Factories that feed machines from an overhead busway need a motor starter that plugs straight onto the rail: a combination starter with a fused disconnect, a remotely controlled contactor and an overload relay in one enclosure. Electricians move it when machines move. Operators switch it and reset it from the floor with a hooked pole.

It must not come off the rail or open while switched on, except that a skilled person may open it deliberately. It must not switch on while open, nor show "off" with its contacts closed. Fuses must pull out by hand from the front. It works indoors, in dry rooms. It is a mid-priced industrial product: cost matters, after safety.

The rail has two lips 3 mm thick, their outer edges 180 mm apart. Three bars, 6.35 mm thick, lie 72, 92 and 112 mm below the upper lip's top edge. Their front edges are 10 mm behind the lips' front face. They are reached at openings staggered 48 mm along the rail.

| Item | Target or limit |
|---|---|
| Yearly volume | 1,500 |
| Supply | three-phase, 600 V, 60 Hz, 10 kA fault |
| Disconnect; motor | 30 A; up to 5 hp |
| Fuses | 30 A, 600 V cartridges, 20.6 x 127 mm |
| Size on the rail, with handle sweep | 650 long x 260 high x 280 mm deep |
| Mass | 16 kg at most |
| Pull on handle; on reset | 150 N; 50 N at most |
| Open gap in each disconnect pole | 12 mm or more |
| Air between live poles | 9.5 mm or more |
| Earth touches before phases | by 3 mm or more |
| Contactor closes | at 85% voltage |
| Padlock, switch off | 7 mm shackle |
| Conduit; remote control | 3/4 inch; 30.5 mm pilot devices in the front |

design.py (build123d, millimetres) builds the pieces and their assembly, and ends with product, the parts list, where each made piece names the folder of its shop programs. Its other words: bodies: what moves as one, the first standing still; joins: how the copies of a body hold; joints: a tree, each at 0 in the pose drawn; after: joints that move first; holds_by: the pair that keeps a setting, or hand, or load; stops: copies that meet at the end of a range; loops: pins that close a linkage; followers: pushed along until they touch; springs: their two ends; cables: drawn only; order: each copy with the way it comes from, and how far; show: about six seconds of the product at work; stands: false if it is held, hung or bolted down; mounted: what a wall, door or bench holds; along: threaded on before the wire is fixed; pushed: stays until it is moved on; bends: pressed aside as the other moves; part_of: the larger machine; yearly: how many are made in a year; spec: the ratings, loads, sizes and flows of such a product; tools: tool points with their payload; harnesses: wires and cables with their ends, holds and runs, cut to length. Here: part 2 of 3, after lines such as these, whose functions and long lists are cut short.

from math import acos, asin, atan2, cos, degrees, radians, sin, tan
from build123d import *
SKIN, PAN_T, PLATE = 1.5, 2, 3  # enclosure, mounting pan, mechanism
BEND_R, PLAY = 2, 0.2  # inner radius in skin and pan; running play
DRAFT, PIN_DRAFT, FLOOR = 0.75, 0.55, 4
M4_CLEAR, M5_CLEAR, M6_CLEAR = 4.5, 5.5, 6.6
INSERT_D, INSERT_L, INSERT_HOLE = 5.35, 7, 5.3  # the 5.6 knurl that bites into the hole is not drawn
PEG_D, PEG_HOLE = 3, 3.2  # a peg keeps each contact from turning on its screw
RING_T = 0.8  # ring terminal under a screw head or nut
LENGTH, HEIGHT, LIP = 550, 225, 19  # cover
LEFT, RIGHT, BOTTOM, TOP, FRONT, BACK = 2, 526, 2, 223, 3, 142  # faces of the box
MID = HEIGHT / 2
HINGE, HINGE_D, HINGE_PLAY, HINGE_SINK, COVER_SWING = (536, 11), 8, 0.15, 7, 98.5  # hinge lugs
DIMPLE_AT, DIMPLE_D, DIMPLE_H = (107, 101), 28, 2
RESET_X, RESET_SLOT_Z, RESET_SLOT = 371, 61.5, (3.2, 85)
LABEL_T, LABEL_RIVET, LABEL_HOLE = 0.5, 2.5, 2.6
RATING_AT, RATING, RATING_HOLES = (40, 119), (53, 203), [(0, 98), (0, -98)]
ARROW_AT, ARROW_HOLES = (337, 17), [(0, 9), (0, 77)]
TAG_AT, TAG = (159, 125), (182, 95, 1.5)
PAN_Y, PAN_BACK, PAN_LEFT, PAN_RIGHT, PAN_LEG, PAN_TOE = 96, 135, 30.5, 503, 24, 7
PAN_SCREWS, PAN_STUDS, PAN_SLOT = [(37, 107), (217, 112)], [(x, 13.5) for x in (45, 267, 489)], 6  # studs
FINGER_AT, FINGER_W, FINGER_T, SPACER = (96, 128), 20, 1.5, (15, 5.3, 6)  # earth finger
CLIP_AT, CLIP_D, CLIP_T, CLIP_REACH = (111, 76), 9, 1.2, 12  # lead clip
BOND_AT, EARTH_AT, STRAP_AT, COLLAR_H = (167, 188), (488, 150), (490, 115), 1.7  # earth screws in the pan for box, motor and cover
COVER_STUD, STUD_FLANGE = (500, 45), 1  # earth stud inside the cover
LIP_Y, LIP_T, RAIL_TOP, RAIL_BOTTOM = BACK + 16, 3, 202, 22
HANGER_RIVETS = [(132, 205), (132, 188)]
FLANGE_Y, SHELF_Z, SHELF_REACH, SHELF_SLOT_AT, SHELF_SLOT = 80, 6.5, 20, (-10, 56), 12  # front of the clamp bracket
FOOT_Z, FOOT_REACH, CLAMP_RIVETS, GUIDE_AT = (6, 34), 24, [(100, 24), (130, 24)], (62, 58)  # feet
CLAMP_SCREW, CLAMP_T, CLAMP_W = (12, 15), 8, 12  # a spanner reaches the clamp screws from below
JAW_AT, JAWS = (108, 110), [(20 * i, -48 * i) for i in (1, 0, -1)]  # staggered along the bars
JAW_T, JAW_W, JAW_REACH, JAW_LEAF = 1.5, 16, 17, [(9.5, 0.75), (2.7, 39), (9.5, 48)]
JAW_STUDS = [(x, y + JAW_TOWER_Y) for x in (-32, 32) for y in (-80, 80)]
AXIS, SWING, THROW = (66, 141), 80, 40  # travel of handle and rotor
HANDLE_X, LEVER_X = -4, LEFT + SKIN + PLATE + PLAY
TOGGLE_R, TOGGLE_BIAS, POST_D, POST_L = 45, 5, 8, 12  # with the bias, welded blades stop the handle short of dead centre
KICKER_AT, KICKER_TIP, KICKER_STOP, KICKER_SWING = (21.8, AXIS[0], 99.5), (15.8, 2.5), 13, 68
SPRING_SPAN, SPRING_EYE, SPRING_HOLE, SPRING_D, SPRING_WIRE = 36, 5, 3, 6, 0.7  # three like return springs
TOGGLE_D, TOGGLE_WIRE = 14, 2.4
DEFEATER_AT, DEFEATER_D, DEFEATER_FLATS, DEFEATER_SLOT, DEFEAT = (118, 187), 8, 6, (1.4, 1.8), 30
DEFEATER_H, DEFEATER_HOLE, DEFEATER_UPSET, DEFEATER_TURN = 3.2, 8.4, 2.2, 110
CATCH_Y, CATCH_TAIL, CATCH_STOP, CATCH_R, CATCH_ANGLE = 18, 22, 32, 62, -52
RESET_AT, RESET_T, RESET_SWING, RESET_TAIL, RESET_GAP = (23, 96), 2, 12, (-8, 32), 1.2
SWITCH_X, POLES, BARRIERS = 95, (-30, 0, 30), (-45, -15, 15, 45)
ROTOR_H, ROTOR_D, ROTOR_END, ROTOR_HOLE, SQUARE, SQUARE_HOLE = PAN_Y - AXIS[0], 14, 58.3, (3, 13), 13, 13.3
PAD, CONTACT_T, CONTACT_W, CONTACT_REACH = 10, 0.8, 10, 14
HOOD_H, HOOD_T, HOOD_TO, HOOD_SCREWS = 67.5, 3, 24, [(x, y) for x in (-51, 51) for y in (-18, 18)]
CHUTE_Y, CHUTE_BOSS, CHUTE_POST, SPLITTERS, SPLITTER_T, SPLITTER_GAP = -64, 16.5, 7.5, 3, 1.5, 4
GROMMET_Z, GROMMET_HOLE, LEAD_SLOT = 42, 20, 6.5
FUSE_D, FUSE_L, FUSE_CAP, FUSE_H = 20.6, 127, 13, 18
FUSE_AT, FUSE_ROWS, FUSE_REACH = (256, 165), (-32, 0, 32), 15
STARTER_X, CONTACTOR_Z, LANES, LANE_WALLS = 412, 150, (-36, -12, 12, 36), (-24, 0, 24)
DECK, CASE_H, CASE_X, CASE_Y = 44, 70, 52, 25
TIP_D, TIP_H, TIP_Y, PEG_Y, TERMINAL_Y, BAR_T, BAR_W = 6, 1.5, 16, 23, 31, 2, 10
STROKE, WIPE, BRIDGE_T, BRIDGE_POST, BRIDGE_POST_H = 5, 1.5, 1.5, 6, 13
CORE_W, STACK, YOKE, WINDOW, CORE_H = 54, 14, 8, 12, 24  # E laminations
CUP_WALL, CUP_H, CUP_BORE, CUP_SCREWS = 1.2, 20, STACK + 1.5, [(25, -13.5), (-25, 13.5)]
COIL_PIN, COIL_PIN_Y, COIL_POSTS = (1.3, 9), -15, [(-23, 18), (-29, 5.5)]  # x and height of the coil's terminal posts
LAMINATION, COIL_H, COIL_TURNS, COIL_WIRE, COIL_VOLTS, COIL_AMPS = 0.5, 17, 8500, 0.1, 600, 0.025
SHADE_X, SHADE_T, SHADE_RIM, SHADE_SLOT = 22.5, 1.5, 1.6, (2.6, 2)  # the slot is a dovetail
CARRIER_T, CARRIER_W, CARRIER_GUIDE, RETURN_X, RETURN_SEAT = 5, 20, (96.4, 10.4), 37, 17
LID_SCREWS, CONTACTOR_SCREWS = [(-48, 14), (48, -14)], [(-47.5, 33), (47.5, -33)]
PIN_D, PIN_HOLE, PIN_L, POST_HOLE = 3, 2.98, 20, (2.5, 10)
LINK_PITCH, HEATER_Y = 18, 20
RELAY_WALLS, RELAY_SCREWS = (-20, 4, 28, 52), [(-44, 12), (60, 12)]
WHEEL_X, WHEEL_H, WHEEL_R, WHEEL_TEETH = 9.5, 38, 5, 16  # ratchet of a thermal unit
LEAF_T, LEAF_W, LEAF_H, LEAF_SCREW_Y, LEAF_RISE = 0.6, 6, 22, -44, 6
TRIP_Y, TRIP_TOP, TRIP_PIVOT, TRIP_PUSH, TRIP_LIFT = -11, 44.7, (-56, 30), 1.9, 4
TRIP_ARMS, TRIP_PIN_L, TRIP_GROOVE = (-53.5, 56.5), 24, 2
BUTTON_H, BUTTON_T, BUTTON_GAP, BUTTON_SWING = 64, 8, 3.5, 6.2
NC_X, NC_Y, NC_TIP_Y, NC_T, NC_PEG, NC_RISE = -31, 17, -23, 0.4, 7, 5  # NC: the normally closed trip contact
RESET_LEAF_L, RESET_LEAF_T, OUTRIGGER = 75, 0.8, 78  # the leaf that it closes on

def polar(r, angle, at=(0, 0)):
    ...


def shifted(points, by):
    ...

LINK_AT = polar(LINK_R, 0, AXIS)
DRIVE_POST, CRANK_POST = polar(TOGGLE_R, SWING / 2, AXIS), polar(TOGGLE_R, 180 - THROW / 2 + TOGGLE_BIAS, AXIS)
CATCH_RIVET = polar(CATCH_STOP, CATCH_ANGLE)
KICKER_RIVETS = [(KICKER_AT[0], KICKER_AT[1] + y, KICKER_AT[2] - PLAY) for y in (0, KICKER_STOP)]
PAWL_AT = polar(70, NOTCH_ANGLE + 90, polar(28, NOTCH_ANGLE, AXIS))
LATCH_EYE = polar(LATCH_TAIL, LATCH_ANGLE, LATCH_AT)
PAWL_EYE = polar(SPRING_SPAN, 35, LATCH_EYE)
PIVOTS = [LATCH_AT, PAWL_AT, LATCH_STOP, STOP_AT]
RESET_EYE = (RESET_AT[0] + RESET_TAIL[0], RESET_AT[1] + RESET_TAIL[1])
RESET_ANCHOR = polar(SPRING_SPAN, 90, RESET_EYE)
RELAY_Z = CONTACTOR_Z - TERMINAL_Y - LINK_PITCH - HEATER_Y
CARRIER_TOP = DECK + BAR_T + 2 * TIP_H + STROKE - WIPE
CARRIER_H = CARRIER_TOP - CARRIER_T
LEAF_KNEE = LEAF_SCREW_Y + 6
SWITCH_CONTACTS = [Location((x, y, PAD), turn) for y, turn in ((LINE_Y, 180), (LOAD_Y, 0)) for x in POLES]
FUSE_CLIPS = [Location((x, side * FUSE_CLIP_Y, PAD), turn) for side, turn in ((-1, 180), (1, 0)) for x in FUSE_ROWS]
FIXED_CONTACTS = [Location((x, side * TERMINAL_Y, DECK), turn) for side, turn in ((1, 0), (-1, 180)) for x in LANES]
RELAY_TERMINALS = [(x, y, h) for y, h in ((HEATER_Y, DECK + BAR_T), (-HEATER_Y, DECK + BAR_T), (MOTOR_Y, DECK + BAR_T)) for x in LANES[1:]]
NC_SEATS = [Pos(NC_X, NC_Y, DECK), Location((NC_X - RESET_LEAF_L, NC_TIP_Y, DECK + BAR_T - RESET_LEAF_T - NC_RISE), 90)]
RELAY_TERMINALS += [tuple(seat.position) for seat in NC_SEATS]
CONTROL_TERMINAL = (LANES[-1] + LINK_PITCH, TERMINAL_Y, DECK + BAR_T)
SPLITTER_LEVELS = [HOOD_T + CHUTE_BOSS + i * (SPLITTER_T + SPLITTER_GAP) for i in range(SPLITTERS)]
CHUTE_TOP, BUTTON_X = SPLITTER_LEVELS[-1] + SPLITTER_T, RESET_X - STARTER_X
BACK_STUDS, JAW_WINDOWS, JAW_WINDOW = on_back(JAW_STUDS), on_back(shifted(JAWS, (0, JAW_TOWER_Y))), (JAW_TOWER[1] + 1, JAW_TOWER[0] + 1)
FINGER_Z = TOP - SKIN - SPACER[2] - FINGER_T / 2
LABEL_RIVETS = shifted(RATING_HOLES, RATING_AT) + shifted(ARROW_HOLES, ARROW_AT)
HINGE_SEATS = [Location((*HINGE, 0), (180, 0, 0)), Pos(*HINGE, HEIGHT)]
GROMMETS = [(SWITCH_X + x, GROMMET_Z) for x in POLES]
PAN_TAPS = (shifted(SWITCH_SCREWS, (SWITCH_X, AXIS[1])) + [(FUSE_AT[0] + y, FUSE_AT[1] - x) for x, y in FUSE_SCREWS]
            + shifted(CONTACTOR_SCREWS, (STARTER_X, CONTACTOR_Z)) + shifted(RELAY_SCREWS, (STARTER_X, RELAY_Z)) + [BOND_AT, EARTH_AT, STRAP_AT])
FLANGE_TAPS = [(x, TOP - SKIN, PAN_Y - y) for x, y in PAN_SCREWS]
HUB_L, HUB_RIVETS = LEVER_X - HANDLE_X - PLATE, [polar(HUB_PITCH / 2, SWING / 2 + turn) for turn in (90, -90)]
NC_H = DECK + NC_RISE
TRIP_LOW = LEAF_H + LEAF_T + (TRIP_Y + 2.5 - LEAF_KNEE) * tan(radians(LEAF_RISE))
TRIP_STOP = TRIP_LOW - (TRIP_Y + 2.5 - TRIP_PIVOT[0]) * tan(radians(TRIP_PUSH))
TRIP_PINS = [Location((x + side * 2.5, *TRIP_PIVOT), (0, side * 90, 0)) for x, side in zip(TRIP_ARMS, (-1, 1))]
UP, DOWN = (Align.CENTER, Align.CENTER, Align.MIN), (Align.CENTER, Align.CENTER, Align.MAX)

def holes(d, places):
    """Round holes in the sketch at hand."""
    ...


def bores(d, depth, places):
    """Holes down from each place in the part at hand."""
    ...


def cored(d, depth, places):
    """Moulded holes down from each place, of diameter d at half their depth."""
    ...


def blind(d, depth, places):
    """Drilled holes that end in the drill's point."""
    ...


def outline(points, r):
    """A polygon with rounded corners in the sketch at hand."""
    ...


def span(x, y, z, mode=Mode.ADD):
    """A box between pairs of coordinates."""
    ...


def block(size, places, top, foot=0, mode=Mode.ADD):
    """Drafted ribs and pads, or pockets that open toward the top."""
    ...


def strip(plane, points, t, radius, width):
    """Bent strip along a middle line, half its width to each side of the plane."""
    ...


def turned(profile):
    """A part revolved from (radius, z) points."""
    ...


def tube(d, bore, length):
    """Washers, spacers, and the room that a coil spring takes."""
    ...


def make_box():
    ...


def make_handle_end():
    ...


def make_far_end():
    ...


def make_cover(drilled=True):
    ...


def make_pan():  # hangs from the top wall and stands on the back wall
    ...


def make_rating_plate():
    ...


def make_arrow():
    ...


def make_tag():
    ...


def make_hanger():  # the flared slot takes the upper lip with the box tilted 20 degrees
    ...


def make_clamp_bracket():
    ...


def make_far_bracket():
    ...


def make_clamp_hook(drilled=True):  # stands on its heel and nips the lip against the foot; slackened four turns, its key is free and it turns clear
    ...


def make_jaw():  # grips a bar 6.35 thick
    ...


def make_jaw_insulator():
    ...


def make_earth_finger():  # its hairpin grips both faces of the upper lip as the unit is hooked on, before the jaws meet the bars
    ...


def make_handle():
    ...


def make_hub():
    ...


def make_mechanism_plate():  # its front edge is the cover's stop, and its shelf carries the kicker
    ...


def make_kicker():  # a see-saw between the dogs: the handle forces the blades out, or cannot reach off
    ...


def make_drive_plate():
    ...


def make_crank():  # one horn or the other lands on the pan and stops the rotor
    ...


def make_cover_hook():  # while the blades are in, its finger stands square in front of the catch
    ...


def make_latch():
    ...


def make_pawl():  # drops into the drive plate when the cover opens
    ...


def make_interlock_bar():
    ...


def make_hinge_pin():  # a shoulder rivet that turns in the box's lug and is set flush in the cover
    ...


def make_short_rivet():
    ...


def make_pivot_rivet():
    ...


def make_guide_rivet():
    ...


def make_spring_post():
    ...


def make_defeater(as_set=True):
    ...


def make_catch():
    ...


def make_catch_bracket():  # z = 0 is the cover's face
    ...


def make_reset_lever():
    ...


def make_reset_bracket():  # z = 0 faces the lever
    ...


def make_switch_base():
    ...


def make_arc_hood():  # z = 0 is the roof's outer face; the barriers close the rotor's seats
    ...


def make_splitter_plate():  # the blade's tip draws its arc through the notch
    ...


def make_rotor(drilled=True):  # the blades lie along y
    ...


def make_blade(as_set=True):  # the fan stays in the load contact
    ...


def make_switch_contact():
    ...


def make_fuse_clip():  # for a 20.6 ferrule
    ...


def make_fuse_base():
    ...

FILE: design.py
# Contactor
def make_contactor_housing():
    with BuildPart() as housing:
        block((2 * CASE_X + 2, 80), [(0, 0)], FLOOR)
        block((8, 2 * CASE_Y), [(side * (CASE_X - 4), 0) for side in (-1, 1)], CASE_H)
        block((2 * CASE_X - 8, 4.5), [(0, side * (CASE_Y - 2.25)) for side in (-1, 1)], DECK)
        block((12, 15), [(c.position.X, c.position.Y) for c in FIXED_CONTACTS], DECK)
        block((12, 15), [CONTROL_TERMINAL[:2]], CONTROL_TERMINAL[2])
        block((3.5, 15.5), [(x, side * 32.25) for x in LANE_WALLS for side in (-1, 1)], DECK + 10)
        length, width = [size - PLAY for size in CARRIER_GUIDE]  # the draft gives the carrier's guides their play
        block((10, width), [(side * (length / 2 - 5), 0) for side in (-1, 1)], CASE_H, 20, Mode.SUBTRACT)
        block((12, 7), [(4 - CASE_X, COIL_PIN_Y)], CASE_H, 16, Mode.SUBTRACT)  # way out for the coil leads
        block((CORE_W + 6, STACK + 6), [(0, 0)], FLOOR + 4)
        block(8, CUP_SCREWS, FLOOR + YOKE)
        block((CORE_W + 0.2, STACK + 0.2), [(0, 0)], FLOOR + YOKE, FLOOR, Mode.SUBTRACT)
        block(10, [(RETURN_X, 0), (-RETURN_X, 0)], RETURN_SEAT)
        block(7, [(RETURN_X, 0), (-RETURN_X, 0)], RETURN_SEAT + 8, RETURN_SEAT)
        with Locations(*[c * Pos(0, PEG_Y - TERMINAL_Y) for c in FIXED_CONTACTS]):
            Cylinder(PEG_D / 2, BAR_T, align=UP)
        cored(INSERT_HOLE, INSERT_L + 1.5, [*FIXED_CONTACTS, CONTROL_TERMINAL])
        bores(2.5, 10, [(*at, FLOOR + YOKE) for at in CUP_SCREWS] + [(*at, CASE_H) for at in LID_SCREWS])
        cored(M4_CLEAR, FLOOR, [(*at, FLOOR) for at in CONTACTOR_SCREWS])
    return housing.part


def make_contactor_lid():  # its barriers part the poles and stop the carrier
    with BuildPart() as lid:
        block((2 * CASE_X, 2 * CASE_Y), [(0, 0)], HOOD_T)
        block((3.5, 2 * CASE_Y - 2), [(x, 0) for x in LANE_WALLS], HOOD_T + CASE_H - DECK - 0.5)
        block((87, 3), [(0, side * (CASE_Y - 2)) for side in (-1, 1)], HOOD_T + CASE_H - DECK - 5)
        block((60, CARRIER_W + 0.8), [(0, 0)], CASE_H, HOOD_T + CASE_H - CARRIER_TOP, Mode.SUBTRACT)
        bores(3.4, HOOD_T, [(-x, y, HOOD_T) for x, y in LID_SCREWS])
    return lid.part


def make_carrier(drilled=True):
    with BuildPart() as carrier:
        block((87, CARRIER_W), [(0, 0)], CARRIER_T)
        block(CARRIER_GUIDE, [(0, 0)], CARRIER_T)
        block((4, CARRIER_GUIDE[1]), [(side * (CARRIER_GUIDE[0] / 2 - 2), 0) for side in (-1, 1)], -20)
        block((28, 2.8), [(0, side * (STACK / 2 + 1.6)) for side in (-1, 1)], -YOKE)
        block(7, [(RETURN_X, 0), (-RETURN_X, 0)], -6)
        block(BRIDGE_POST, [(x, 0) for x in LANES], CARRIER_T + BRIDGE_POST_H, CARRIER_T)
        block((2, CARRIER_W - 2), [(x + dx, 0) for x in LANES for dx in (-6.5, 6.5) if abs(x + dx) < 40], CARRIER_T + 6, CARRIER_T)
        if drilled:
            blind(*POST_HOLE, [(x, 0, CARRIER_T + BRIDGE_POST_H) for x in LANES])
            with Locations(Location((0, 0, -YOKE / 2), (90, 0, 0))):
                Hole(PIN_HOLE / 2, CARRIER_W)
    return carrier.part


def e_lamination(height):
    """An E in the sketch at hand, legs up."""
    Rectangle(CORE_W, height, align=(Align.CENTER, Align.MIN))
    with Locations(*[(side * (STACK + WINDOW) / 2, YOKE) for side in (-1, 1)]):
        Rectangle(WINDOW, height, align=(Align.CENTER, Align.MIN), mode=Mode.SUBTRACT)


def make_core():
    with BuildPart() as core:
        with BuildSketch(Plane.XZ):
            e_lamination(CORE_H)
            with Locations((SHADE_X, CORE_H - 1), (-SHADE_X, CORE_H - 1)):
                Trapezoid(*SHADE_SLOT, 81.5, mode=Mode.SUBTRACT)
            with Locations((0, CORE_H)):  # air gap against sticking
                Rectangle(STACK + 2, 0.4, mode=Mode.SUBTRACT)
        extrude(amount=STACK / 2, both=True)
    return core.part


def make_armature():
    with BuildPart() as armature:
        with BuildSketch(Plane.XZ):
            e_lamination(CARRIER_H - STROKE - FLOOR - CORE_H)
            holes(PIN_D + 0.2, [(0, YOKE / 2)])
        extrude(amount=STACK / 2, both=True)
    return armature.part


def make_shading_ring(as_set=True):  # x = 0 is the bar that is staked into the core's slot
    with BuildPart() as ring:
        window = (CORE_W / 2 - SHADE_X - SHADE_RIM / 2 + PLAY, STACK + 2 * PLAY)
        with BuildSketch():
            with Locations(((SHADE_RIM + window[0]) / 2, 0)):
                RectangleRounded(*[size + 2 * SHADE_RIM for size in window], 1)
                Rectangle(*window, mode=Mode.SUBTRACT)
        extrude(amount=SHADE_T)
        if as_set:
            Box(SHADE_RIM, STACK, SHADE_T, align=UP, mode=Mode.SUBTRACT)
            with BuildSketch(Plane.XZ):
                Trapezoid(SHADE_SLOT[0], 1, 81.5, align=(Align.CENTER, Align.MIN))
            extrude(amount=STACK / 2, both=True)
    return ring.part


def make_coil_cup():  # traps the core on the housing's floor
    with BuildPart() as cup:
        outer, inner = STACK + 2 * WINDOW - 0.4, STACK + 0.3
        block((outer, outer), [(0, 0)], CUP_H)
        block((outer - 2 * CUP_WALL - 1,) * 2, [(0, 0)], CUP_H, 1.5, Mode.SUBTRACT)
        block((CUP_BORE + 2 * CUP_WALL + 1,) * 2, [(0, 0)], CUP_H)
        block((inner, inner), [(0, 0)], CUP_H, mode=Mode.SUBTRACT)
        block((CUP_BORE, CUP_BORE), [(0, 0)], CUP_H, 1.5, Mode.SUBTRACT)  # room for the armature
        block((12, 9), [(x * 0.95, y) for x, y in CUP_SCREWS], 2)
        block((14.5, 7), [(-25, COIL_PIN_Y)], 2)
        for x, h in COIL_POSTS:
            block(4, [(x, COIL_PIN_Y)], h)
            bores(COIL_PIN[0] - 0.01, COIL_PIN[1] / 2, [(x, COIL_PIN_Y, h)])  # the pin's knurl is not drawn
        bores(3.4, 2, [(*at, 2) for at in CUP_SCREWS])
    return cup.part


def make_coil():
    with BuildPart() as coil:
        with BuildSketch():
            RectangleRounded(33.8, 33.8, 6)
            RectangleRounded(19.4, 19.4, 0.5, mode=Mode.SUBTRACT)
        extrude(amount=COIL_H)
    return coil.part


def make_fixed_contact():
    with BuildPart() as contact:
        with BuildSketch():
            with Locations((0, 5.5)):
                RectangleRounded(BAR_W, TERMINAL_Y - TIP_Y + 9, 1.5, align=(Align.CENTER, Align.MAX))
            holes(M4_CLEAR, [(0, 0)])
            holes(PEG_HOLE, [(0, PEG_Y - TERMINAL_Y)])
        extrude(amount=BAR_T)
    return contact.part


def make_bridge():
    with BuildPart() as bridge:
        with BuildSketch():
            RectangleRounded(10.5, 2 * TIP_Y + 7, 1.5)
            holes(BRIDGE_POST + 0.3, [(0, 0)])
        extrude(amount=BRIDGE_T)
    return bridge.part


def make_contact_tip():
    with BuildPart() as tip:
        Cylinder(TIP_D / 2, TIP_H, align=UP)
        chamfer(tip.edges().sort_by(Axis.Z)[-1], 0.3)
    return tip.part


# Overload relay
def make_link():
    with BuildPart() as link:
        with BuildSketch():
            RectangleRounded(BAR_W, LINK_PITCH + 11, 1.5)
            holes(M4_CLEAR, [(0, LINK_PITCH / 2), (0, -LINK_PITCH / 2)])
        extrude(amount=BAR_T)
    return link.part


def make_overload_block(drilled=True):
    with BuildPart() as base:
        rail, poles = TRIP_PIVOT[0], LANES[1:]
        block((116, 87), [(7, -16.5)], FLOOR)
        block((3.5, 87), [(x, -16.5) for x in RELAY_WALLS], DECK + 8)
        block((104.5, 8), [(1.5, rail)], TRIP_PIVOT[1] + 5)
        block((BUTTON_T + 2 * PLAY, 10), [(BUTTON_X, rail)], DECK, TRIP_PIVOT[1] - 7, Mode.SUBTRACT)
        block((13, 12), [(x - 1, HEATER_Y) for x in poles], DECK + BAR_T)
        block((13, 31), [(x - 1, -30) for x in poles], DECK + BAR_T)
        block((6, 21), [(x - 1, -30) for x in poles], 0, DECK - 11, Mode.SUBTRACT)
        for width, top in ((12, FLOOR), (4, 20)):  # outrigger for the reset contact
            block((OUTRIGGER, width), [(RELAY_WALLS[0] - OUTRIGGER / 2, NC_TIP_Y)], top)
        for seat, size in zip(NC_SEATS, ((15, 17), (17, 15))):
            x, y, top = (seat * Pos(0, -2.5)).position
            block(size, [(x, y)], top)
            block((6, 6), [(x, y)], 0, top - 13, Mode.SUBTRACT)
            with Locations(seat * Pos(0, -NC_PEG)):
                Cylinder(PEG_D / 2, 1, align=UP)
        block((12, 15), [(x + WHEEL_X, LEAF_SCREW_Y - 2.5) for x in poles], LEAF_H)
        block((BUTTON_T, 6), [(BUTTON_X, TRIP_Y)], TRIP_STOP)  # bears a hard pull on the reset lever
        block((120, 7.5 - TRIP_GROOVE), [(0, TRIP_Y - 0.55 - TRIP_GROOVE / 2)], 60, TRIP_STOP, Mode.SUBTRACT)  # way for the trip bar, and its stop
        cored(INSERT_HOLE, INSERT_L + 2, RELAY_TERMINALS)
        bores(2.5, 10.5, [(x + WHEEL_X, LEAF_SCREW_Y, LEAF_H) for x in poles])
        cored(M4_CLEAR, FLOOR, [(*at, FLOOR) for at in RELAY_SCREWS])
        if drilled:
            blind(PIN_HOLE, TRIP_PIN_L + 1, TRIP_PINS)
    return base.part


def make_trip_bar(drilled=True):  # any freed pawl leaf lifts it; pressed down, it sets them all again
    with BuildPart() as bar:
        block((TRIP_ARMS[1] - TRIP_ARMS[0] + 5, 5), [(sum(TRIP_ARMS) / 2, TRIP_Y)], TRIP_TOP, TRIP_LOW)
        block((5, 53), [(x, TRIP_Y - 24) for x in TRIP_ARMS], TRIP_PIVOT[1] + 5, TRIP_LOW)
        block((6, 4.5), [(NC_X, TRIP_Y)], NC_H - 0.6, TRIP_LOW)
        block((4.5, 2 * TRIP_GROOVE), [(x, TRIP_Y + 2.5) for x in RELAY_WALLS], TRIP_TOP, TRIP_LOW, Mode.SUBTRACT)  # the pole barriers reach into these grooves
        if drilled:
            bores(PIN_D + PLAY, TRIP_PIN_L, TRIP_PINS)
    return bar.part


def make_reset_button():  # trip-free: its nose holds the reset contact open for as long as it presses the trip bar
    with BuildPart() as button:
        with BuildSketch():
            under = TRIP_TOP + BUTTON_GAP
            tail = shifted([(-2, 6), (-10, 4), (-10, -24), (-3.9, -24), (-3.9, -20), (-5, -18), (-5, -5), (6, -5)], TRIP_PIVOT)  # rests against the block
            outline([*tail, (NC_TIP_Y - 10, under), (TRIP_Y + 4, under), (TRIP_Y + 4, BUTTON_H), (TRIP_Y - 12, BUTTON_H), (NC_TIP_Y - 15, under + 9)], 1)
            with Locations((NC_TIP_Y - 1, DECK + BAR_T + 3)):
                Circle(3)
        extrude(amount=BUTTON_T, taper=DRAFT)
        cored(PIN_D + 0.3, BUTTON_T, [(*TRIP_PIVOT, BUTTON_T)])
    return button.part


def make_pawl_leaf():  # its tip stands under a ratchet tooth
    with BuildPart() as leaf:
        tip, heel, mid = 0.5 - WHEEL_R, TRIP_Y + 4, LEAF_T / 2
        strip(Plane.YZ, [(LEAF_SCREW_Y - 5, mid), (LEAF_KNEE, mid), (heel, mid + (heel - LEAF_KNEE) * tan(radians(LEAF_RISE))), (tip, WHEEL_H - LEAF_H - 0.05)],
              LEAF_T, 4.5 * LEAF_T, LEAF_W)
        bores(3.2, LEAF_T, [(0, LEAF_SCREW_Y, LEAF_T)])
    return leaf.part


def contact_leaf(reach, t):
    """A stepped leaf from its terminal screw to its tip."""
    with BuildPart() as leaf:
        low, high = t / 2, NC_RISE + t / 2
        strip(Plane.YZ, [(5, low), (-NC_PEG - 4.5, low), (-NC_PEG - 11, high), (-reach - 4, high)], t, 2.5 * t, 8)
        bores(M4_CLEAR, t, [(0, 0, t)])
        bores(PEG_HOLE, t, [(0, -NC_PEG, t)])
    return leaf.part


def make_trip_contact():  # closed until the trip bar lifts it
    return contact_leaf(NC_Y - NC_TIP_Y, NC_T)


def make_reset_contact():  # lifts the reset button to its rest
    return contact_leaf(RESET_LEAF_L, RESET_LEAF_T)


# Bought parts
def make_thermal_unit():  # heater, solder pot and ratchet wheel
    with BuildPart() as unit:
        h = WHEEL_H - DECK - 2 * BAR_T
        Box(9, 2 * HEATER_Y + 10, 1, align=UP)
        span((-5, 5), (-6, 6), (h - 5, 0))
        with Locations((WHEEL_X / 2, 0, h)):
            Cylinder(1.5, WHEEL_X, rotation=(0, 90, 0))
        with BuildSketch(Plane.YZ.offset(WHEEL_X)):
            Polygon(*[polar(r, 360 / WHEEL_TEETH * i, (0, h)) for i in range(WHEEL_TEETH) for r in (WHEEL_R, WHEEL_R - 1.1)], align=None)
        extrude(amount=1.5, both=True)
        bores(M4_CLEAR, 1, [(0, y, 1) for y in (HEATER_Y, -HEATER_Y)])
    return unit.part


def make_fuse():
    r, end = FUSE_D / 2, FUSE_L / 2
    half = [(0, -end), (r - 0.5, -end), (r, 0.5 - end), (r, FUSE_CAP - end), (r - 0.6, FUSE_CAP - end)]
    return turned(half + [(x, -z) for x, z in half[::-1]])


def make_screw(d, length, head, high, point=0.5):
    with BuildPart() as screw:
        add(turned([(0, -length), (d / 2 - 0.5, -length), (d / 2, point - length), (d / 2, 0), (head / 2, 0), (head / 2, high * 0.45), (head * 0.3, high), (0, high)]))
        with Locations((0, 0, high), Location((0, 0, high), 90)):
            Box(head / 2, d / 5, high / 2, align=DOWN, mode=Mode.SUBTRACT)
    return screw.part


def make_washer_screw(d, length, head, high, washer):  # z = 0 is under the captive lock washer
    return Pos(Z=washer[1]) * make_screw(d, length, head, high) + tube(washer[0], d, washer[1])


def hexagon(flats, high, z=0, mode=Mode.ADD):
    with BuildSketch(Plane.XY.offset(z)) as plan:
        RegularPolygon(flats / 2, 6, major_radius=False)
    extrude(plan.sketch, high, mode=mode)


def make_button_screw(length):  # M5
    with BuildPart() as screw:
        with BuildSketch(Plane.XZ):
            with BuildLine():
                Polyline((1.9, 2.75), (0, 2.75), (0, -length), (1.9, -length), (2.5, 0.6 - length), (2.5, 0), (4.75, 0), (4.75, 0.4))
                RadiusArc((1.9, 2.75), (4.75, 0.4), 5)
            make_face()
        revolve(axis=Axis.Z)
        hexagon(3, 2, 1, Mode.SUBTRACT)
    return screw.part


def make_hex_screw(d, length, flats, high):
    with BuildPart() as screw:
        hexagon(flats, high)
        Cylinder(d / 2, length, align=DOWN)
    return screw.part


def make_nut(d, flats, body, collar=0):
    with BuildPart() as nut:
        hexagon(flats, body)
        if collar:
            with Locations((0, 0, body)):
                Cone(0.47 * flats, 0.4 * flats, collar, align=UP)
        Hole(d / 2)
    return nut.part


def make_rivet(d, grip):
    with BuildPart() as rivet:
        with BuildSketch(Plane.XZ):
            with BuildLine():
                r, high = 0.875 * d, 0.6 * d
                dome = (r * r + high * high) / (2 * high)
                Polyline((r, 0), (d / 2, 0), (d / 2, -grip), (r, -grip))
                RadiusArc((r, -grip), (0, -grip - high), dome)
                Line((0, -grip - high), (0, high))
                RadiusArc((0, high), (r, 0), dome)
            make_face()
        revolve(axis=Axis.Z)
    return rivet.part


def make_grommet():
    with BuildPart() as grommet:
        with Locations((0, 0, 1), (0, 0, -PAN_T - 1)):
            Cylinder(12.5, 2)
        fillet(grommet.edges(), 0.8)
        Cylinder(GROMMET_HOLE / 2, PAN_T, align=DOWN)
        Hole(7.5)
    return grommet.part


def make_lead_clip():
    with BuildPart() as clip:
        with BuildSketch(Plane.XZ):
            with Locations((CLIP_REACH, CLIP_D / 2 + CLIP_T)):
                Circle(CLIP_D / 2 + CLIP_T)
            with Locations((-5, 0)):
                Rectangle(CLIP_REACH + 5, 2 * CLIP_T, align=Align.MIN)
            holes(CLIP_D, [(CLIP_REACH, CLIP_D / 2 + CLIP_T)])
        extrude(amount=5, both=True)
        bores(M5_CLEAR, 2 * CLIP_T, [(0, 0, 2 * CLIP_T)])
    return clip.part


# Frames: on the end wall (y, z; z inward), on the cover or pan (x, z; z toward the viewer)
def on_end(x, at=(0, 0), turn=0):
    return Location(Plane.YZ.offset(x)) * Location((*at, 0), turn)


def on_face(y, at=(0, 0), turn=0):
    return Location(Plane.XZ.offset(-y)) * Location((*at, 0), turn)


FLIP = Rot(Y=180)
SWITCH, FUSES = on_face(PAN_Y, (SWITCH_X, AXIS[1])), on_face(PAN_Y, FUSE_AT, -90)
CONTACTOR, RELAY = on_face(PAN_Y, (STARTER_X, CONTACTOR_Z)), on_face(PAN_Y, (STARTER_X, RELAY_Z))
ROTOR = SWITCH * Location((0, 0, ROTOR_H), (-THROW, 0, 0))
COVER_EARTH = on_face(SKIN, COVER_STUD) * FLIP
HOOD = SWITCH * Pos(Z=HOOD_H + HOOD_T) * FLIP
INSULATOR = Location(Plane((JAW_AT[0], BACK - SKIN - FLOOR, JAW_AT[1]), x_dir=(0, 0, 1), z_dir=(0, 1, 0)))
CRANK_X, CLAMPS = SWITCH_X - ROTOR_END - PLATE, (LEFT + CLAMP_SCREW[0], RIGHT - CLAMP_SCREW[0])
TOGGLE_X, SPRING_X, RESET_SIDE = LEVER_X + PLATE + POST_L, LEVER_X + PLATE, RESET_X + RESET_T / 2 + PLAY
JAW_TERMINALS = [INSULATOR * Pos(x, y + JAW_REACH) * FLIP for x, y in JAWS]
SWITCH_TERMINALS = [SWITCH * c * Pos(0, CONTACT_REACH) for c in SWITCH_CONTACTS]
FUSE_TERMINALS = [FUSES * c * Pos(0, FUSE_REACH) for c in FUSE_CLIPS]
CONTACTOR_TERMINALS = [CONTACTOR * c for c in FIXED_CONTACTS]
COIL_TERMINALS = [CONTACTOR * Pos(x, COIL_PIN_Y, FLOOR + YOKE + h) for x, h in COIL_POSTS]
SHELF_EARTH = Pos(LEFT + SHELF_SLOT_AT[0] - (SHELF_SLOT - M6_CLEAR) / 2, SHELF_SLOT_AT[1], SHELF_Z)


def spring_line(p, q, eye):
    """The ends of a pull spring's coils between two eyes."""
    way = (Vector(q) - Vector(p)).normalized()
    return Vector(p) + way * eye, Vector(q) - way * eye


def along(line):
    return Location(Plane(line[0], z_dir=line[1] - line[0]))


CATCH_EYE = (DEFEATER_AT[0], CATCH_Y, DEFEATER_AT[1] + CATCH_TAIL)
TOGGLE_LINE = spring_line((TOGGLE_X, *DRIVE_POST), (TOGGLE_X, *CRANK_POST), POST_D / 2)
RETURN_LINES = [spring_line((SPRING_X, *LATCH_EYE), (SPRING_X, *PAWL_EYE), SPRING_EYE),
                spring_line(Vector(CATCH_EYE) - (SPRING_SPAN, 0, 0), CATCH_EYE, SPRING_EYE),
                spring_line((RESET_SIDE, *RESET_ANCHOR), (RESET_SIDE, *RESET_EYE), SPRING_EYE)]
TOGGLE_L, RETURN_L = (TOGGLE_LINE[1] - TOGGLE_LINE[0]).length, SPRING_SPAN - 2 * SPRING_EYE
OPENING_SPRING, CONTACT_SPRING = (9, 0.6, CARRIER_H - RETURN_SEAT), (8.2, 0.6, BRIDGE_POST_H - BRIDGE_T)  # outside, wire, fitted length

if __name__ == "__main__":
    m4x8, m4x10 = [make_washer_screw(4, length, 8, 3.1, (9, 0.8)) for length in (8, 10)]
    m5x12, m6x10 = make_screw(5, 12, 9.5, 3.7), make_washer_screw(6, 10, 12, 4.6, (11, 0.7))
    m4_nut, m5_nut, clinch_stud = make_nut(4, 7, 3.2, 1.8), make_nut(5, 8, 4.7, 1.5), turned([(0, 0), (2, 0), (2, 11.5), (1.55, 12), (0, 12)])
    weld_stud = turned([(0, 0), (2.75, 0), (2.75, STUD_FLANGE), (1.75, STUD_FLANGE), (1.75, 2), (2, 2), (2, 7.6), (1.6, 8), (0, 8)])
    st29, st35, st35_long = make_screw(2.9, 9.5, 5.5, 2.4, 2.3), make_screw(3.5, 9.5, 6.6, 2.9, 2.8), make_screw(3.5, 13, 6.6, 2.9, 2.8)
    insert = turned([(2, 0), (INSERT_D / 2, 0), (INSERT_D / 2, -INSERT_L), (2, -INSERT_L)])
    trip_pin, coil_pin = Cylinder(PIN_D / 2, TRIP_PIN_L, align=UP), Cylinder(COIL_PIN[0] / 2, COIL_PIN[1])
    m5x10, m6x20, spacer, chute_ring = make_button_screw(10), make_hex_screw(6, 20, 10, 4), tube(*SPACER), tube(16, 11, SPLITTER_GAP)
    rivet, hub_rivet, label_rivet = make_rivet(4, PLATE + SKIN), make_rivet(5, HUB_L + 2 * PLATE), make_rivet(LABEL_RIVET, SKIN + LABEL_T)
    hinge_pin, grommet, fuse, thermal_unit = make_hinge_pin(), make_grommet(), make_fuse(), make_thermal_unit()
    hanger, clamp_hook, jaw, pivot_rivet, short_rivet, post = make_hanger(), make_clamp_hook(), make_jaw(), make_pivot_rivet(), make_short_rivet(), make_spring_post()
    contact, blade, splitter, fuse_clip, ring = make_switch_contact(), make_blade(), make_splitter_plate(), make_fuse_clip(), make_shading_ring()
    fixed, bridge, tip, link, leaf = make_fixed_contact(), make_bridge(), make_contact_tip(), make_link(), make_pawl_leaf()
    return_spring = tube(SPRING_D, SPRING_D - 2 * SPRING_WIRE, RETURN_L)
    opening_spring, contact_spring = [tube(d, d - 2 * wire, length) for d, wire, length in (OPENING_SPRING, CONTACT_SPRING)]
    penny_washer, post_washer = tube(16, 4.3, 1.2), tube(9, 3.2, 0.8)
    rotor_ends = [ROTOR * Location((side * (ROTOR_END + PLATE), 0, 0), (0, side * 90, 0)) for side in (-1, 1)]
    assembly = Compound(children=[
        Location() * make_box(),  # Box-1
        on_end(LEFT, (0, MID)) * make_handle_end(),  # Handle end-1
        on_end(RIGHT, (0, MID)) * Rot(X=180) * make_far_end(),  # Far end-1
        Location() * make_cover(),  # Cover-1
        *[seat * Pos(Z=-SKIN) * FLIP * hinge_pin for seat in HINGE_SEATS],  # Hinge pin
        Pos(*HINGE, TOP) * tube(14, HINGE_D, HEIGHT - SKIN - TOP),  # Hinge washer-1
        on_face(0, RATING_AT) * make_rating_plate(),  # Rating plate-1
        on_face(0, ARROW_AT) * make_arrow(),  # Arrow-1
        *[on_face(-LABEL_T, at) * label_rivet for at in LABEL_RIVETS],  # Label rivet
        on_face(0, TAG_AT) * make_tag(),  # Tag-1
        COVER_EARTH * weld_stud,  # Cover stud-1
        COVER_EARTH * Pos(Z=STUD_FLANGE + RING_T) * m4_nut,  # Cover nut-1
        *[on_end(x) * hanger for x in (LEFT - PLATE, RIGHT)],  # Hanger
        Pos(X=LEFT) * make_clamp_bracket(),  # Clamp bracket-1
        Pos(X=RIGHT) * make_far_bracket(),  # Far bracket-1
        *[on_end(LEFT + SKIN, at) * rivet for at in HANGER_RIVETS + CLAMP_RIVETS],  # Wall rivet
        *[on_end(RIGHT + PLATE, at) * rivet for at in HANGER_RIVETS + CLAMP_RIVETS],  # Wall rivet
        *[Pos(x, LIP_Y) * clamp_hook for x in CLAMPS],  # Clamp hook
        *[on_face(LIP_Y - PLATE, (x, CLAMP_SCREW[1])) * m6x20 for x in CLAMPS],  # Clamp screw
        SHELF_EARTH * Pos(Z=PLATE) * m6x10,  # Shelf screw-1
        SHELF_EARTH * FLIP * make_nut(6, 10, 5.2),  # Shelf nut-1
        Pos(X=FINGER_AT[0]) * make_earth_finger(),  # Earth finger-1
        Pos(*FINGER_AT, FINGER_Z + FINGER_T / 2) * spacer,  # Finger spacer-1
        Pos(*FINGER_AT, TOP) * make_button_screw(20),  # Finger screw-1
        Pos(*FINGER_AT, FINGER_Z - FINGER_T / 2) * FLIP * m5_nut,  # Finger nut-1
        Location((*CLIP_AT, TOP - SKIN), (180, 0, 90)) * make_lead_clip(),  # Lead clip-1
        *[Pos(*at, z) * m5x12 for at, z in ((DIMPLE_AT, TOP - DIMPLE_H), (CLIP_AT, TOP))],  # Top screw
        *[Pos(*at, TOP - SKIN - z) * FLIP * m5_nut for at, z in ((DIMPLE_AT, DIMPLE_H + RING_T), (CLIP_AT, 2 * CLIP_T))],  # Top nut
        INSULATOR * make_jaw_insulator(),  # Jaw insulator-1
        *[on_face(BACK, at) * clinch_stud for at in BACK_STUDS],  # Insulator stud
        *[INSULATOR * Pos(*at) * FLIP * m4_nut for at in JAW_STUDS],  # Insulator nut
        *[INSULATOR * Pos(*at, -JAW_T) * jaw for at in JAWS],  # Jaw
        *[t * insert for t in JAW_TERMINALS],  # Jaw insert
        *[t * Pos(Z=JAW_T + RING_T) * m4x10 for t in JAW_TERMINALS],  # Jaw screw

        on_end(HANDLE_X, AXIS, SWING / 2) * make_handle(),  # Handle-1
        on_end(HANDLE_X + PLATE, AXIS, SWING / 2) * make_hub(),  # Hub-1
        on_end(LEFT + SKIN) * make_mechanism_plate(),  # Mechanism plate-1
        on_end(LEVER_X, AXIS) * make_drive_plate(),  # Drive plate-1
        *[on_end(LEVER_X + PLATE, at) * hub_rivet for at in shifted(HUB_RIVETS, AXIS)],  # Hub rivet
        *[on_end(LEVER_X - PLAY, at) * pivot_rivet for at in PIVOTS],  # Pivot rivet
        on_end(LEVER_X) * make_latch(),  # Latch-1
        on_end(LEVER_X, PAWL_AT) * make_pawl(),  # Pawl-1
        on_end(HANDLE_X - PLAY - PLATE) * make_interlock_bar(),  # Interlock bar-1
        on_end(HANDLE_X, LINK_AT) * FLIP * short_rivet,  # Short rivet-1
        on_end(HANDLE_X, GUIDE_AT) * spacer,  # Guide spacer-1
        on_end(HANDLE_X, GUIDE_AT) * FLIP * make_guide_rivet(),  # Guide rivet-1
        on_end(LEVER_X + PLATE, DRIVE_POST) * post,  # Spring post-1
        on_end(CRANK_X, CRANK_POST) * FLIP * post,  # Spring post-2
        along(TOGGLE_LINE) * tube(TOGGLE_D, TOGGLE_D - 2 * TOGGLE_WIRE, TOGGLE_L),  # Toggle spring-1
        *[along(line) * return_spring for line in RETURN_LINES],  # Return spring
        on_face(0, DEFEATER_AT, DEFEATER_TURN) * make_defeater(),  # Defeater-1
        on_face(0, DEFEATER_AT) * make_catch_bracket(),  # Catch bracket-1
        on_face(CATCH_Y + PLATE, DEFEATER_AT) * make_catch(),  # Catch-1
        on_face(CATCH_Y, DEFEATER_AT) * Pos(*CATCH_RIVET) * short_rivet,  # Short rivet-2
        on_end(RESET_X - RESET_T / 2) * make_reset_lever(),  # Reset lever-1
        on_end(RESET_SIDE) * make_reset_bracket(),  # Reset bracket-1
        on_end(RESET_SIDE - PLAY - PLATE, RESET_AT) * tube(14, 8, PLATE - RESET_T),  # Reset washer-1
        on_end(RESET_SIDE, RESET_AT) * FLIP * short_rivet,  # Short rivet-3
        Location(KICKER_AT, -KICKER_SWING / 2) * make_kicker(),  # Kicker-1
        *[Pos(*at) * short_rivet for at in KICKER_RIVETS],  # Short rivet

        on_face(PAN_Y) * make_pan(),  # Pan-1
        *[Pos(*at, TOP) * m5x10 for at in PAN_SCREWS],  # Pan screw
        *[on_face(BACK, at) * clinch_stud for at in PAN_STUDS],  # Pan stud
        *[on_face(BACK - SKIN - PAN_T, at) * m4_nut for at in PAN_STUDS],  # Pan nut
        *[on_face(PAN_Y, at) * grommet for at in GROMMETS],  # Grommet
        *[on_face(PAN_Y - FLOOR, at) * m4x10 for at in PAN_TAPS[:-3]],  # Base screw
        *[on_face(PAN_Y - rings * RING_T, at) * m4x8 for at, rings in ((BOND_AT, 1), (EARTH_AT, 0), (STRAP_AT, 1))],  # Earth screw
        SWITCH * make_switch_base(),  # Switch base-1

        *[SWITCH * c * contact for c in SWITCH_CONTACTS],  # Switch contact
        *[t * insert for t in SWITCH_TERMINALS],  # Switch insert
        *[t * Pos(Z=CONTACT_T + RING_T) * m4x8 for t in SWITCH_TERMINALS],  # Switch screw
        ROTOR * make_rotor(),  # Rotor-1
        *[ROTOR * on_end(x - PLATE / 2) * blade for x in POLES],  # Blade
        on_end(CRANK_X, AXIS, 180 - THROW / 2) * make_crank(),  # Crank-1
        on_end(SWITCH_X + ROTOR_END, AXIS, -THROW) * make_cover_hook(),  # Cover hook-1
        *[end * penny_washer for end in rotor_ends],  # Rotor washer
        *[end * Pos(Z=1.2) * st35_long for end in rotor_ends],  # Rotor screw
        HOOD * make_arc_hood(),  # Arc hood-1
        *[HOOD * Pos(x, CHUTE_Y, z) * splitter for z in SPLITTER_LEVELS for x in POLES],  # Splitter plate
        *[HOOD * Pos(x, CHUTE_Y, z + SPLITTER_T) * chute_ring for z in SPLITTER_LEVELS[:-1] for x in POLES],  # Chute spacer
        *[HOOD * Pos(x, CHUTE_Y, CHUTE_TOP) * penny_washer for x in POLES],  # Chute washer
        *[HOOD * Pos(x, CHUTE_Y, CHUTE_TOP + 1.2) * st35 for x in POLES],  # Chute screw
        *[SWITCH * Pos(*at, HOOD_H + HOOD_T) * st35_long for at in HOOD_SCREWS],  # Hood screw
        FUSES * make_fuse_base(),  # Fuse base-1
        *[FUSES * c * fuse_clip for c in FUSE_CLIPS],  # Fuse clip
        *[t * insert for t in FUSE_TERMINALS],  # Fuse insert
        *[t * Pos(Z=CONTACT_T + RING_T) * m4x8 for t in FUSE_TERMINALS],  # Fuse screw
        *[FUSES * Location((x, 0, PAD + FUSE_H), (90, 0, 0)) * fuse for x in FUSE_ROWS],  # Fuse

        CONTACTOR * make_contactor_housing(),  # Contactor housing-1
        CONTACTOR * Pos(Z=FLOOR) * make_core(),  # Core-1
        *[CONTACTOR * Rot(Z=turn) * Pos(SHADE_X, 0, FLOOR + CORE_H - SHADE_SLOT[1]) * ring for turn in (180, 0)],  # Shading ring
        CONTACTOR * Pos(Z=FLOOR + YOKE) * make_coil_cup(),  # Coil cup-1
        CONTACTOR * Pos(Z=FLOOR + YOKE + 1.5) * make_coil(),  # Coil-1
        *[t * coil_pin for t in COIL_TERMINALS],  # Coil pin
        *[CONTACTOR * Pos(*at, FLOOR + YOKE + 2) * st29 for at in CUP_SCREWS],  # Cup screw
        *[t * fixed for t in CONTACTOR_TERMINALS],  # Fixed contact
        *[t * Pos(0, TIP_Y - TERMINAL_Y, BAR_T) * tip for t in CONTACTOR_TERMINALS],  # Contact tip
        RELAY * Pos(NC_X, NC_TIP_Y, DECK + BAR_T) * tip,  # Contact tip
        *[CONTACTOR * Pos(x, y, CARRIER_TOP) * FLIP * tip for x in LANES for y in (TIP_Y, -TIP_Y)],  # Contact tip
        RELAY * Pos(NC_X, NC_TIP_Y, NC_H) * FLIP * tip,  # Contact tip
        *[t * insert for t in (*CONTACTOR_TERMINALS, CONTACTOR * Pos(*CONTROL_TERMINAL))],  # Contactor insert
        *[t * Pos(Z=BAR_T + stack) * m4x10 for t, stack in zip(CONTACTOR_TERMINALS, [0, RING_T, RING_T, BAR_T + RING_T, RING_T] + [BAR_T] * 3)],  # Contactor screw
        CONTACTOR * Pos(*CONTROL_TERMINAL) * Pos(Z=BAR_T) * m4x10,  # Contactor screw-9
        CONTACTOR * Pos(Z=CARRIER_H) * make_carrier(),  # Carrier-1
        CONTACTOR * Pos(Z=CARRIER_H) * FLIP * make_armature(),  # Armature-1
        CONTACTOR * Location((0, PIN_L / 2, CARRIER_H - YOKE / 2), (90, 0, 0)) * Cylinder(PIN_D / 2, PIN_L, align=UP),  # Armature pin-1
        *[CONTACTOR * Pos(x, 0, RETURN_SEAT) * opening_spring for x in (-RETURN_X, RETURN_X)],  # Opening spring
        *[CONTACTOR * Pos(x, 0, CARRIER_TOP) * bridge for x in LANES],  # Bridge
        *[CONTACTOR * Pos(x, 0, CARRIER_TOP + BRIDGE_T) * contact_spring for x in LANES],  # Contact spring
        *[CONTACTOR * Pos(x, 0, CARRIER_TOP + BRIDGE_POST_H) * post_washer for x in LANES],  # Post washer
        *[CONTACTOR * Pos(x, 0, CARRIER_TOP + BRIDGE_POST_H + 0.8) * st29 for x in LANES],  # Post screw
        CONTACTOR * Pos(Z=CASE_H + HOOD_T) * FLIP * make_contactor_lid(),  # Contactor lid-1
        *[CONTACTOR * Pos(*at, CASE_H + HOOD_T) * st29 for at in LID_SCREWS],  # Lid screw

        RELAY * make_overload_block(),  # Overload block-1
        *[RELAY * Pos(*at) * insert for at in RELAY_TERMINALS],  # Relay insert
        *[RELAY * Pos(x, side * (HEATER_Y + LINK_PITCH / 2), DECK + BAR_T) * link for side in (1, -1) for x in LANES[1:]],  # Link
        CONTACTOR * Pos(*CONTROL_TERMINAL) * Location((-LINK_PITCH / 2, 0, 0), 90) * link,  # Link-7
        *[RELAY * Pos(x, 0, DECK + 2 * BAR_T) * thermal_unit for x in LANES[1:]],  # Thermal unit
        *[RELAY * Pos(x, y, h + stack) * m4x10 for (x, y, h), stack in zip(RELAY_TERMINALS, [BAR_T + 1] * 6 + [BAR_T] * 3 + [NC_T + RING_T, RESET_LEAF_T + RING_T])],  # Relay screw
        *[RELAY * Pos(x + WHEEL_X, 0, LEAF_H) * leaf for x in LANES[1:]],  # Pawl leaf
        *[RELAY * Pos(x + WHEEL_X, LEAF_SCREW_Y, LEAF_H + LEAF_T) * st29 for x in LANES[1:]],  # Leaf screw
        RELAY * make_trip_bar(),  # Trip bar-1
        RELAY * on_end(BUTTON_X - BUTTON_T / 2) * make_reset_button(),  # Reset button-1
        *[RELAY * at * Pos(Z=-TRIP_PIN_L) * trip_pin for at in TRIP_PINS],  # Trip pin
        RELAY * NC_SEATS[0] * make_trip_contact(),  # Trip contact-1
        RELAY * NC_SEATS[1] * make_reset_contact(),  # Reset contact-1
    ])


def each(name, last, first=1):
    return [f"{name}-{i}" for i in range(first, last + 1)]


def joined(copies, to, how):
    return [[copy, to, how] for copy in copies]


def made(material, finish, *names, **more):
    return {name: {"folder": name.lower().replace(" ", "_"), "material": material, "finish": finish, **more} for name in names}


def bought(what, *names, **more):
    return {name: {"bought": what, **more} for name in names}


def put(copies, way=None, travel=30):
    return {"put": copies if isinstance(copies, list) else [copies], **({"from": way, "travel": travel} if way else {})}


def threads(d, places, depth, male=False):
    return [{"male": male, "d": d, "pitch": {4: 0.7, 5: 0.8, 6: 1}[d], "from": list(p), "to": list(Vector(p) + depth)} for p in places]


def point(frame, *at):
    return list((frame * Pos(*at)).position)


def lug(copy, seat, height, out, **more):
    """A ring terminal under the screw of a contact."""
    return {"on": copy, "by": "ring M4", "at": point(seat, 0, 0, height), "out": out, "row": OUT, **more}


def lead(name, after, start, end, way, wire, amps, **more):
    """A harness of one wire."""
    return {"name": name, "after": after, "ends": {"a": start, "b": end}, "runs": [["a", *way, "b"]], "wires": [[name.split()[0], "a.1", "b.1", wire, amps]], **more}


GREY, ZINC, DARK = "#787a72 paint", "zinc steel", "#2b211c plastic"
X, Z, OUT, IN, NX, NZ = [1, 0, 0], [0, 0, 1], [0, -1, 0], [0, 1, 0], [-1, 0, 0], [0, 0, -1]
BRIDGES = [f"bridge {i}" for i in range(1, 5)]
AMPS, PHASES = 18, ("black", "red", "blue")
LEAD_HOLD = {"by": "Lead clip-1", "at": [CLIP_AT[0], CLIP_AT[1] - CLIP_REACH, TOP - SKIN - CLIP_T - CLIP_D / 2], "along": X}
switch_load = [lug(f"Switch contact-{i + 1}", SWITCH_TERMINALS[i], CONTACT_T, Z) for i in (3, 4, 5)]
fuse_ends = [lug(f"Fuse clip-{i + 1}", seat, CONTACT_T, NX if i < 3 else X) for i, seat in enumerate(FUSE_TERMINALS)]
contactor_ends = [lug(f"Fixed contact-{i + 1}", CONTACTOR_TERMINALS[i], BAR_T * (2 if i == 3 else 1), Z if i < 4 else NX) for i in range(5)]
coil_ends = [{"on": f"Coil pin-{i + 1}", "by": "solder", "at": point(seat, -COIL_PIN[0] / 2, 0, 3), "out": NX} for i, seat in enumerate(COIL_TERMINALS)]
COIL_TOP, CUP_RIM = FLOOR + YOKE + 1.5 + COIL_H, FLOOR + YOKE + CUP_H
winding_ends = [[((-15, y, COIL_TOP), OUT), ((-18, y, CUP_RIM + 1.5), NX), *more, ((x + COIL_PIN[0] / 2, COIL_PIN_Y, FLOOR + YOKE + h + 1), NX)]  # soldered on the pins
                for (x, h), y, more in zip(COIL_POSTS, (-14.5, -11.5), ([], [((-25.5, -12, 24), IN)]))]
# Three-wire control: terminal 1 is the free screw beside pole 1, 2 and 3 are the holding contact's. Stop goes from 1 to 2, start from 2 to 3
LOOPS = [[point(t, *at) for at in ((-28, -4, 12), (-8, -8, 26))] for t in JAW_TERMINALS]  # slack to thread the line leads with the pan outside the box
harnesses = [
    *[lead(f"L{i + 1} line", "@jaws", lug(f"Jaw-{i + 1}", JAW_TERMINALS[i], JAW_T, Z), lug(f"Switch contact-{i + 1}", SWITCH_TERMINALS[i], CONTACT_T, NZ, after="@pan"),
           [190, *loop, [x, PAN_Y + 10, z], [x, PAN_Y, z]], f"AWG10 {PHASES[i]} 600 V", AMPS) for i, ((x, z), loop) in enumerate(zip(GROMMETS, LOOPS))],
    {"name": "Switch to fuses", "after": "Top nut-1", "holds": {"clip": LEAD_HOLD, "fork": {"at": [134, 64, 215], "along": X}},
     "ends": {"s1": switch_load[0], "s2": switch_load[1], "f1": fuse_ends[0], "f2": fuse_ends[1]},
     "runs": [["s1", 70, "clip"], ["s2", 59, [86, 80, 205], "clip"], ["clip", 23, "fork"], ["fork", 50, "f1"], ["fork", 86, [150, 62, 198], [152, 74, 174], "f2"]],
     "wires": [[f"S{i}", f"s{i}.1", f"f{i}.1", f"AWG12 {PHASES[i - 1]} 600 V", AMPS] for i in (1, 2)]},
    lead("S3 switch to fuse", "Top nut-1", switch_load[2], fuse_ends[2], [115, [138, 84, 200], [154, 86, 170], [156, 87, 142]], "AWG12 blue 600 V", AMPS),
    lead("F1 fuse to pole", "Link-1", fuse_ends[3], contactor_ends[3], [135, [370, 80, 208], [430, 66, 210]], "AWG12 black 600 V", AMPS),
    lead("F2 fuse to pole", "Link-1", fuse_ends[4], contactor_ends[2], [130, [352, 76, 178], [362, 72, 198], [405, 62, 210]], "AWG12 red 600 V", AMPS),
    {"name": "Pole 3 and overload", "after": "Link-1", "ends": {"fuse": fuse_ends[5], "pole": contactor_ends[1], "relay": lug("Reset contact-1", RELAY * NC_SEATS[1], RESET_LEAF_T, Z)},
     "runs": [["fuse", 150, [351, 66, 145], [351, 44, 185], [380, 38, 210], "pole"], ["fuse", 100, [350, 80, 118], [325, 62, 95], "relay"]],
     "wires": [["F3", "fuse.1", "pole.1", "AWG12 blue 600 V", AMPS], ["F3", "fuse.1", "relay.1", "AWG16 red 600 V", COIL_AMPS]]},
    lead("A1 coil", "@coil", coil_ends[0], {**contactor_ends[4], "after": "Link-1"}, [70, [360, 62, 136], [350, 54, 128]], "AWG16 red 600 V", COIL_AMPS),
    lead("A2 coil", "@coil", coil_ends[1], lug("Trip contact-1", RELAY * NC_SEATS[0], NC_T, NX, after="Link-1"), [85, [360, 74, 136], [353, 64, 115]], "AWG16 red 600 V", COIL_AMPS),
    lead("PE bond", "Top nut-1", {"on": "Top screw-1", "by": "ring M5", "at": [*DIMPLE_AT, TOP - SKIN - DIMPLE_H], "out": X, "row": NZ},
         lug("Earth screw-1", on_face(PAN_Y, BOND_AT), 0, [-0.6, 0, 0.8]), [52], "AWG10 green 600 V", 0),
    lead("PE cover", "Hinge pin-2", lug("Earth screw-3", on_face(PAN_Y, STRAP_AT), 0, NZ), lug("Cover stud-1", COVER_EARTH, STUD_FLANGE, Z, row=IN),
         [170, [485, 60, 70]], "AWG12 green flex 600 V", 0),
]
product = {
    "name": "Busway plug-in combination starter, size 0",
    "yearly": 1500,
    "pieces": {
        **made("steel DC01", GREY, "Box", "Handle end", "Far end", "Cover", "Catch bracket", "Reset bracket"),
        **made("galvanised steel DX51D", ZINC, "Pan", threads=threads(4, [(*at, 0) for at in PAN_TAPS], (0, 0, -PAN_T - COLLAR_H))
               + threads(5, FLANGE_TAPS, (0, -PAN_T - COLLAR_H, 0))),
        **made("steel DC01", ZINC, "Hanger", "Clamp bracket", "Far bracket", "Handle", "Mechanism plate", "Latch", "Interlock bar", "Reset lever", "Splitter plate"),
        **made("structural steel S355", ZINC, "Drive plate", "Kicker", "Crank", "Pawl", "Catch", "Cover hook"),  # they bear a forced handle or cover
        **made("structural steel S355", ZINC, "Clamp hook", threads=threads(6, [(0, LIP_T, CLAMP_SCREW[1])], (0, CLAMP_T, 0))),
        **made("free-cutting steel 11SMnPb30", ZINC, "Hub"),
        **made("cold-heading steel C10C", ZINC, "Short rivet", "Pivot rivet", "Guide rivet", "Hinge pin", "Spring post", "Defeater", set=True),
        **made("aluminium 5052-H32", "aluminium", "Rating plate"),
        **made("aluminium 5052-H32", "#1c5672 paint", "Arrow"),
        **made("acrylic", "#0f5a78 plastic", "Tag"),
        **made("BMC", DARK, "Jaw insulator", "Fuse base", "Overload block"),
        **made("BMC", "#6b6d6e plastic", "Switch base", "Arc hood", "Contactor housing", "Contactor lid"),
        **made("BMC", "#a8281e plastic", "Rotor", "Carrier", "Trip bar", "Reset button"),
        **made("PBT-GF30 V0", "black plastic", "Coil cup"),
        **made("beryllium copper", "silver", "Jaw"),
        **made("phosphor bronze", "silver", "Switch contact", "Fuse clip", flexible=True),
        **made("phosphor bronze", "tin", "Earth finger"),
        **made("phosphor bronze", "bronze", "Trip contact", "Reset contact", flexible=True),
        **made("copper ETP", "silver", "Blade", set=True),
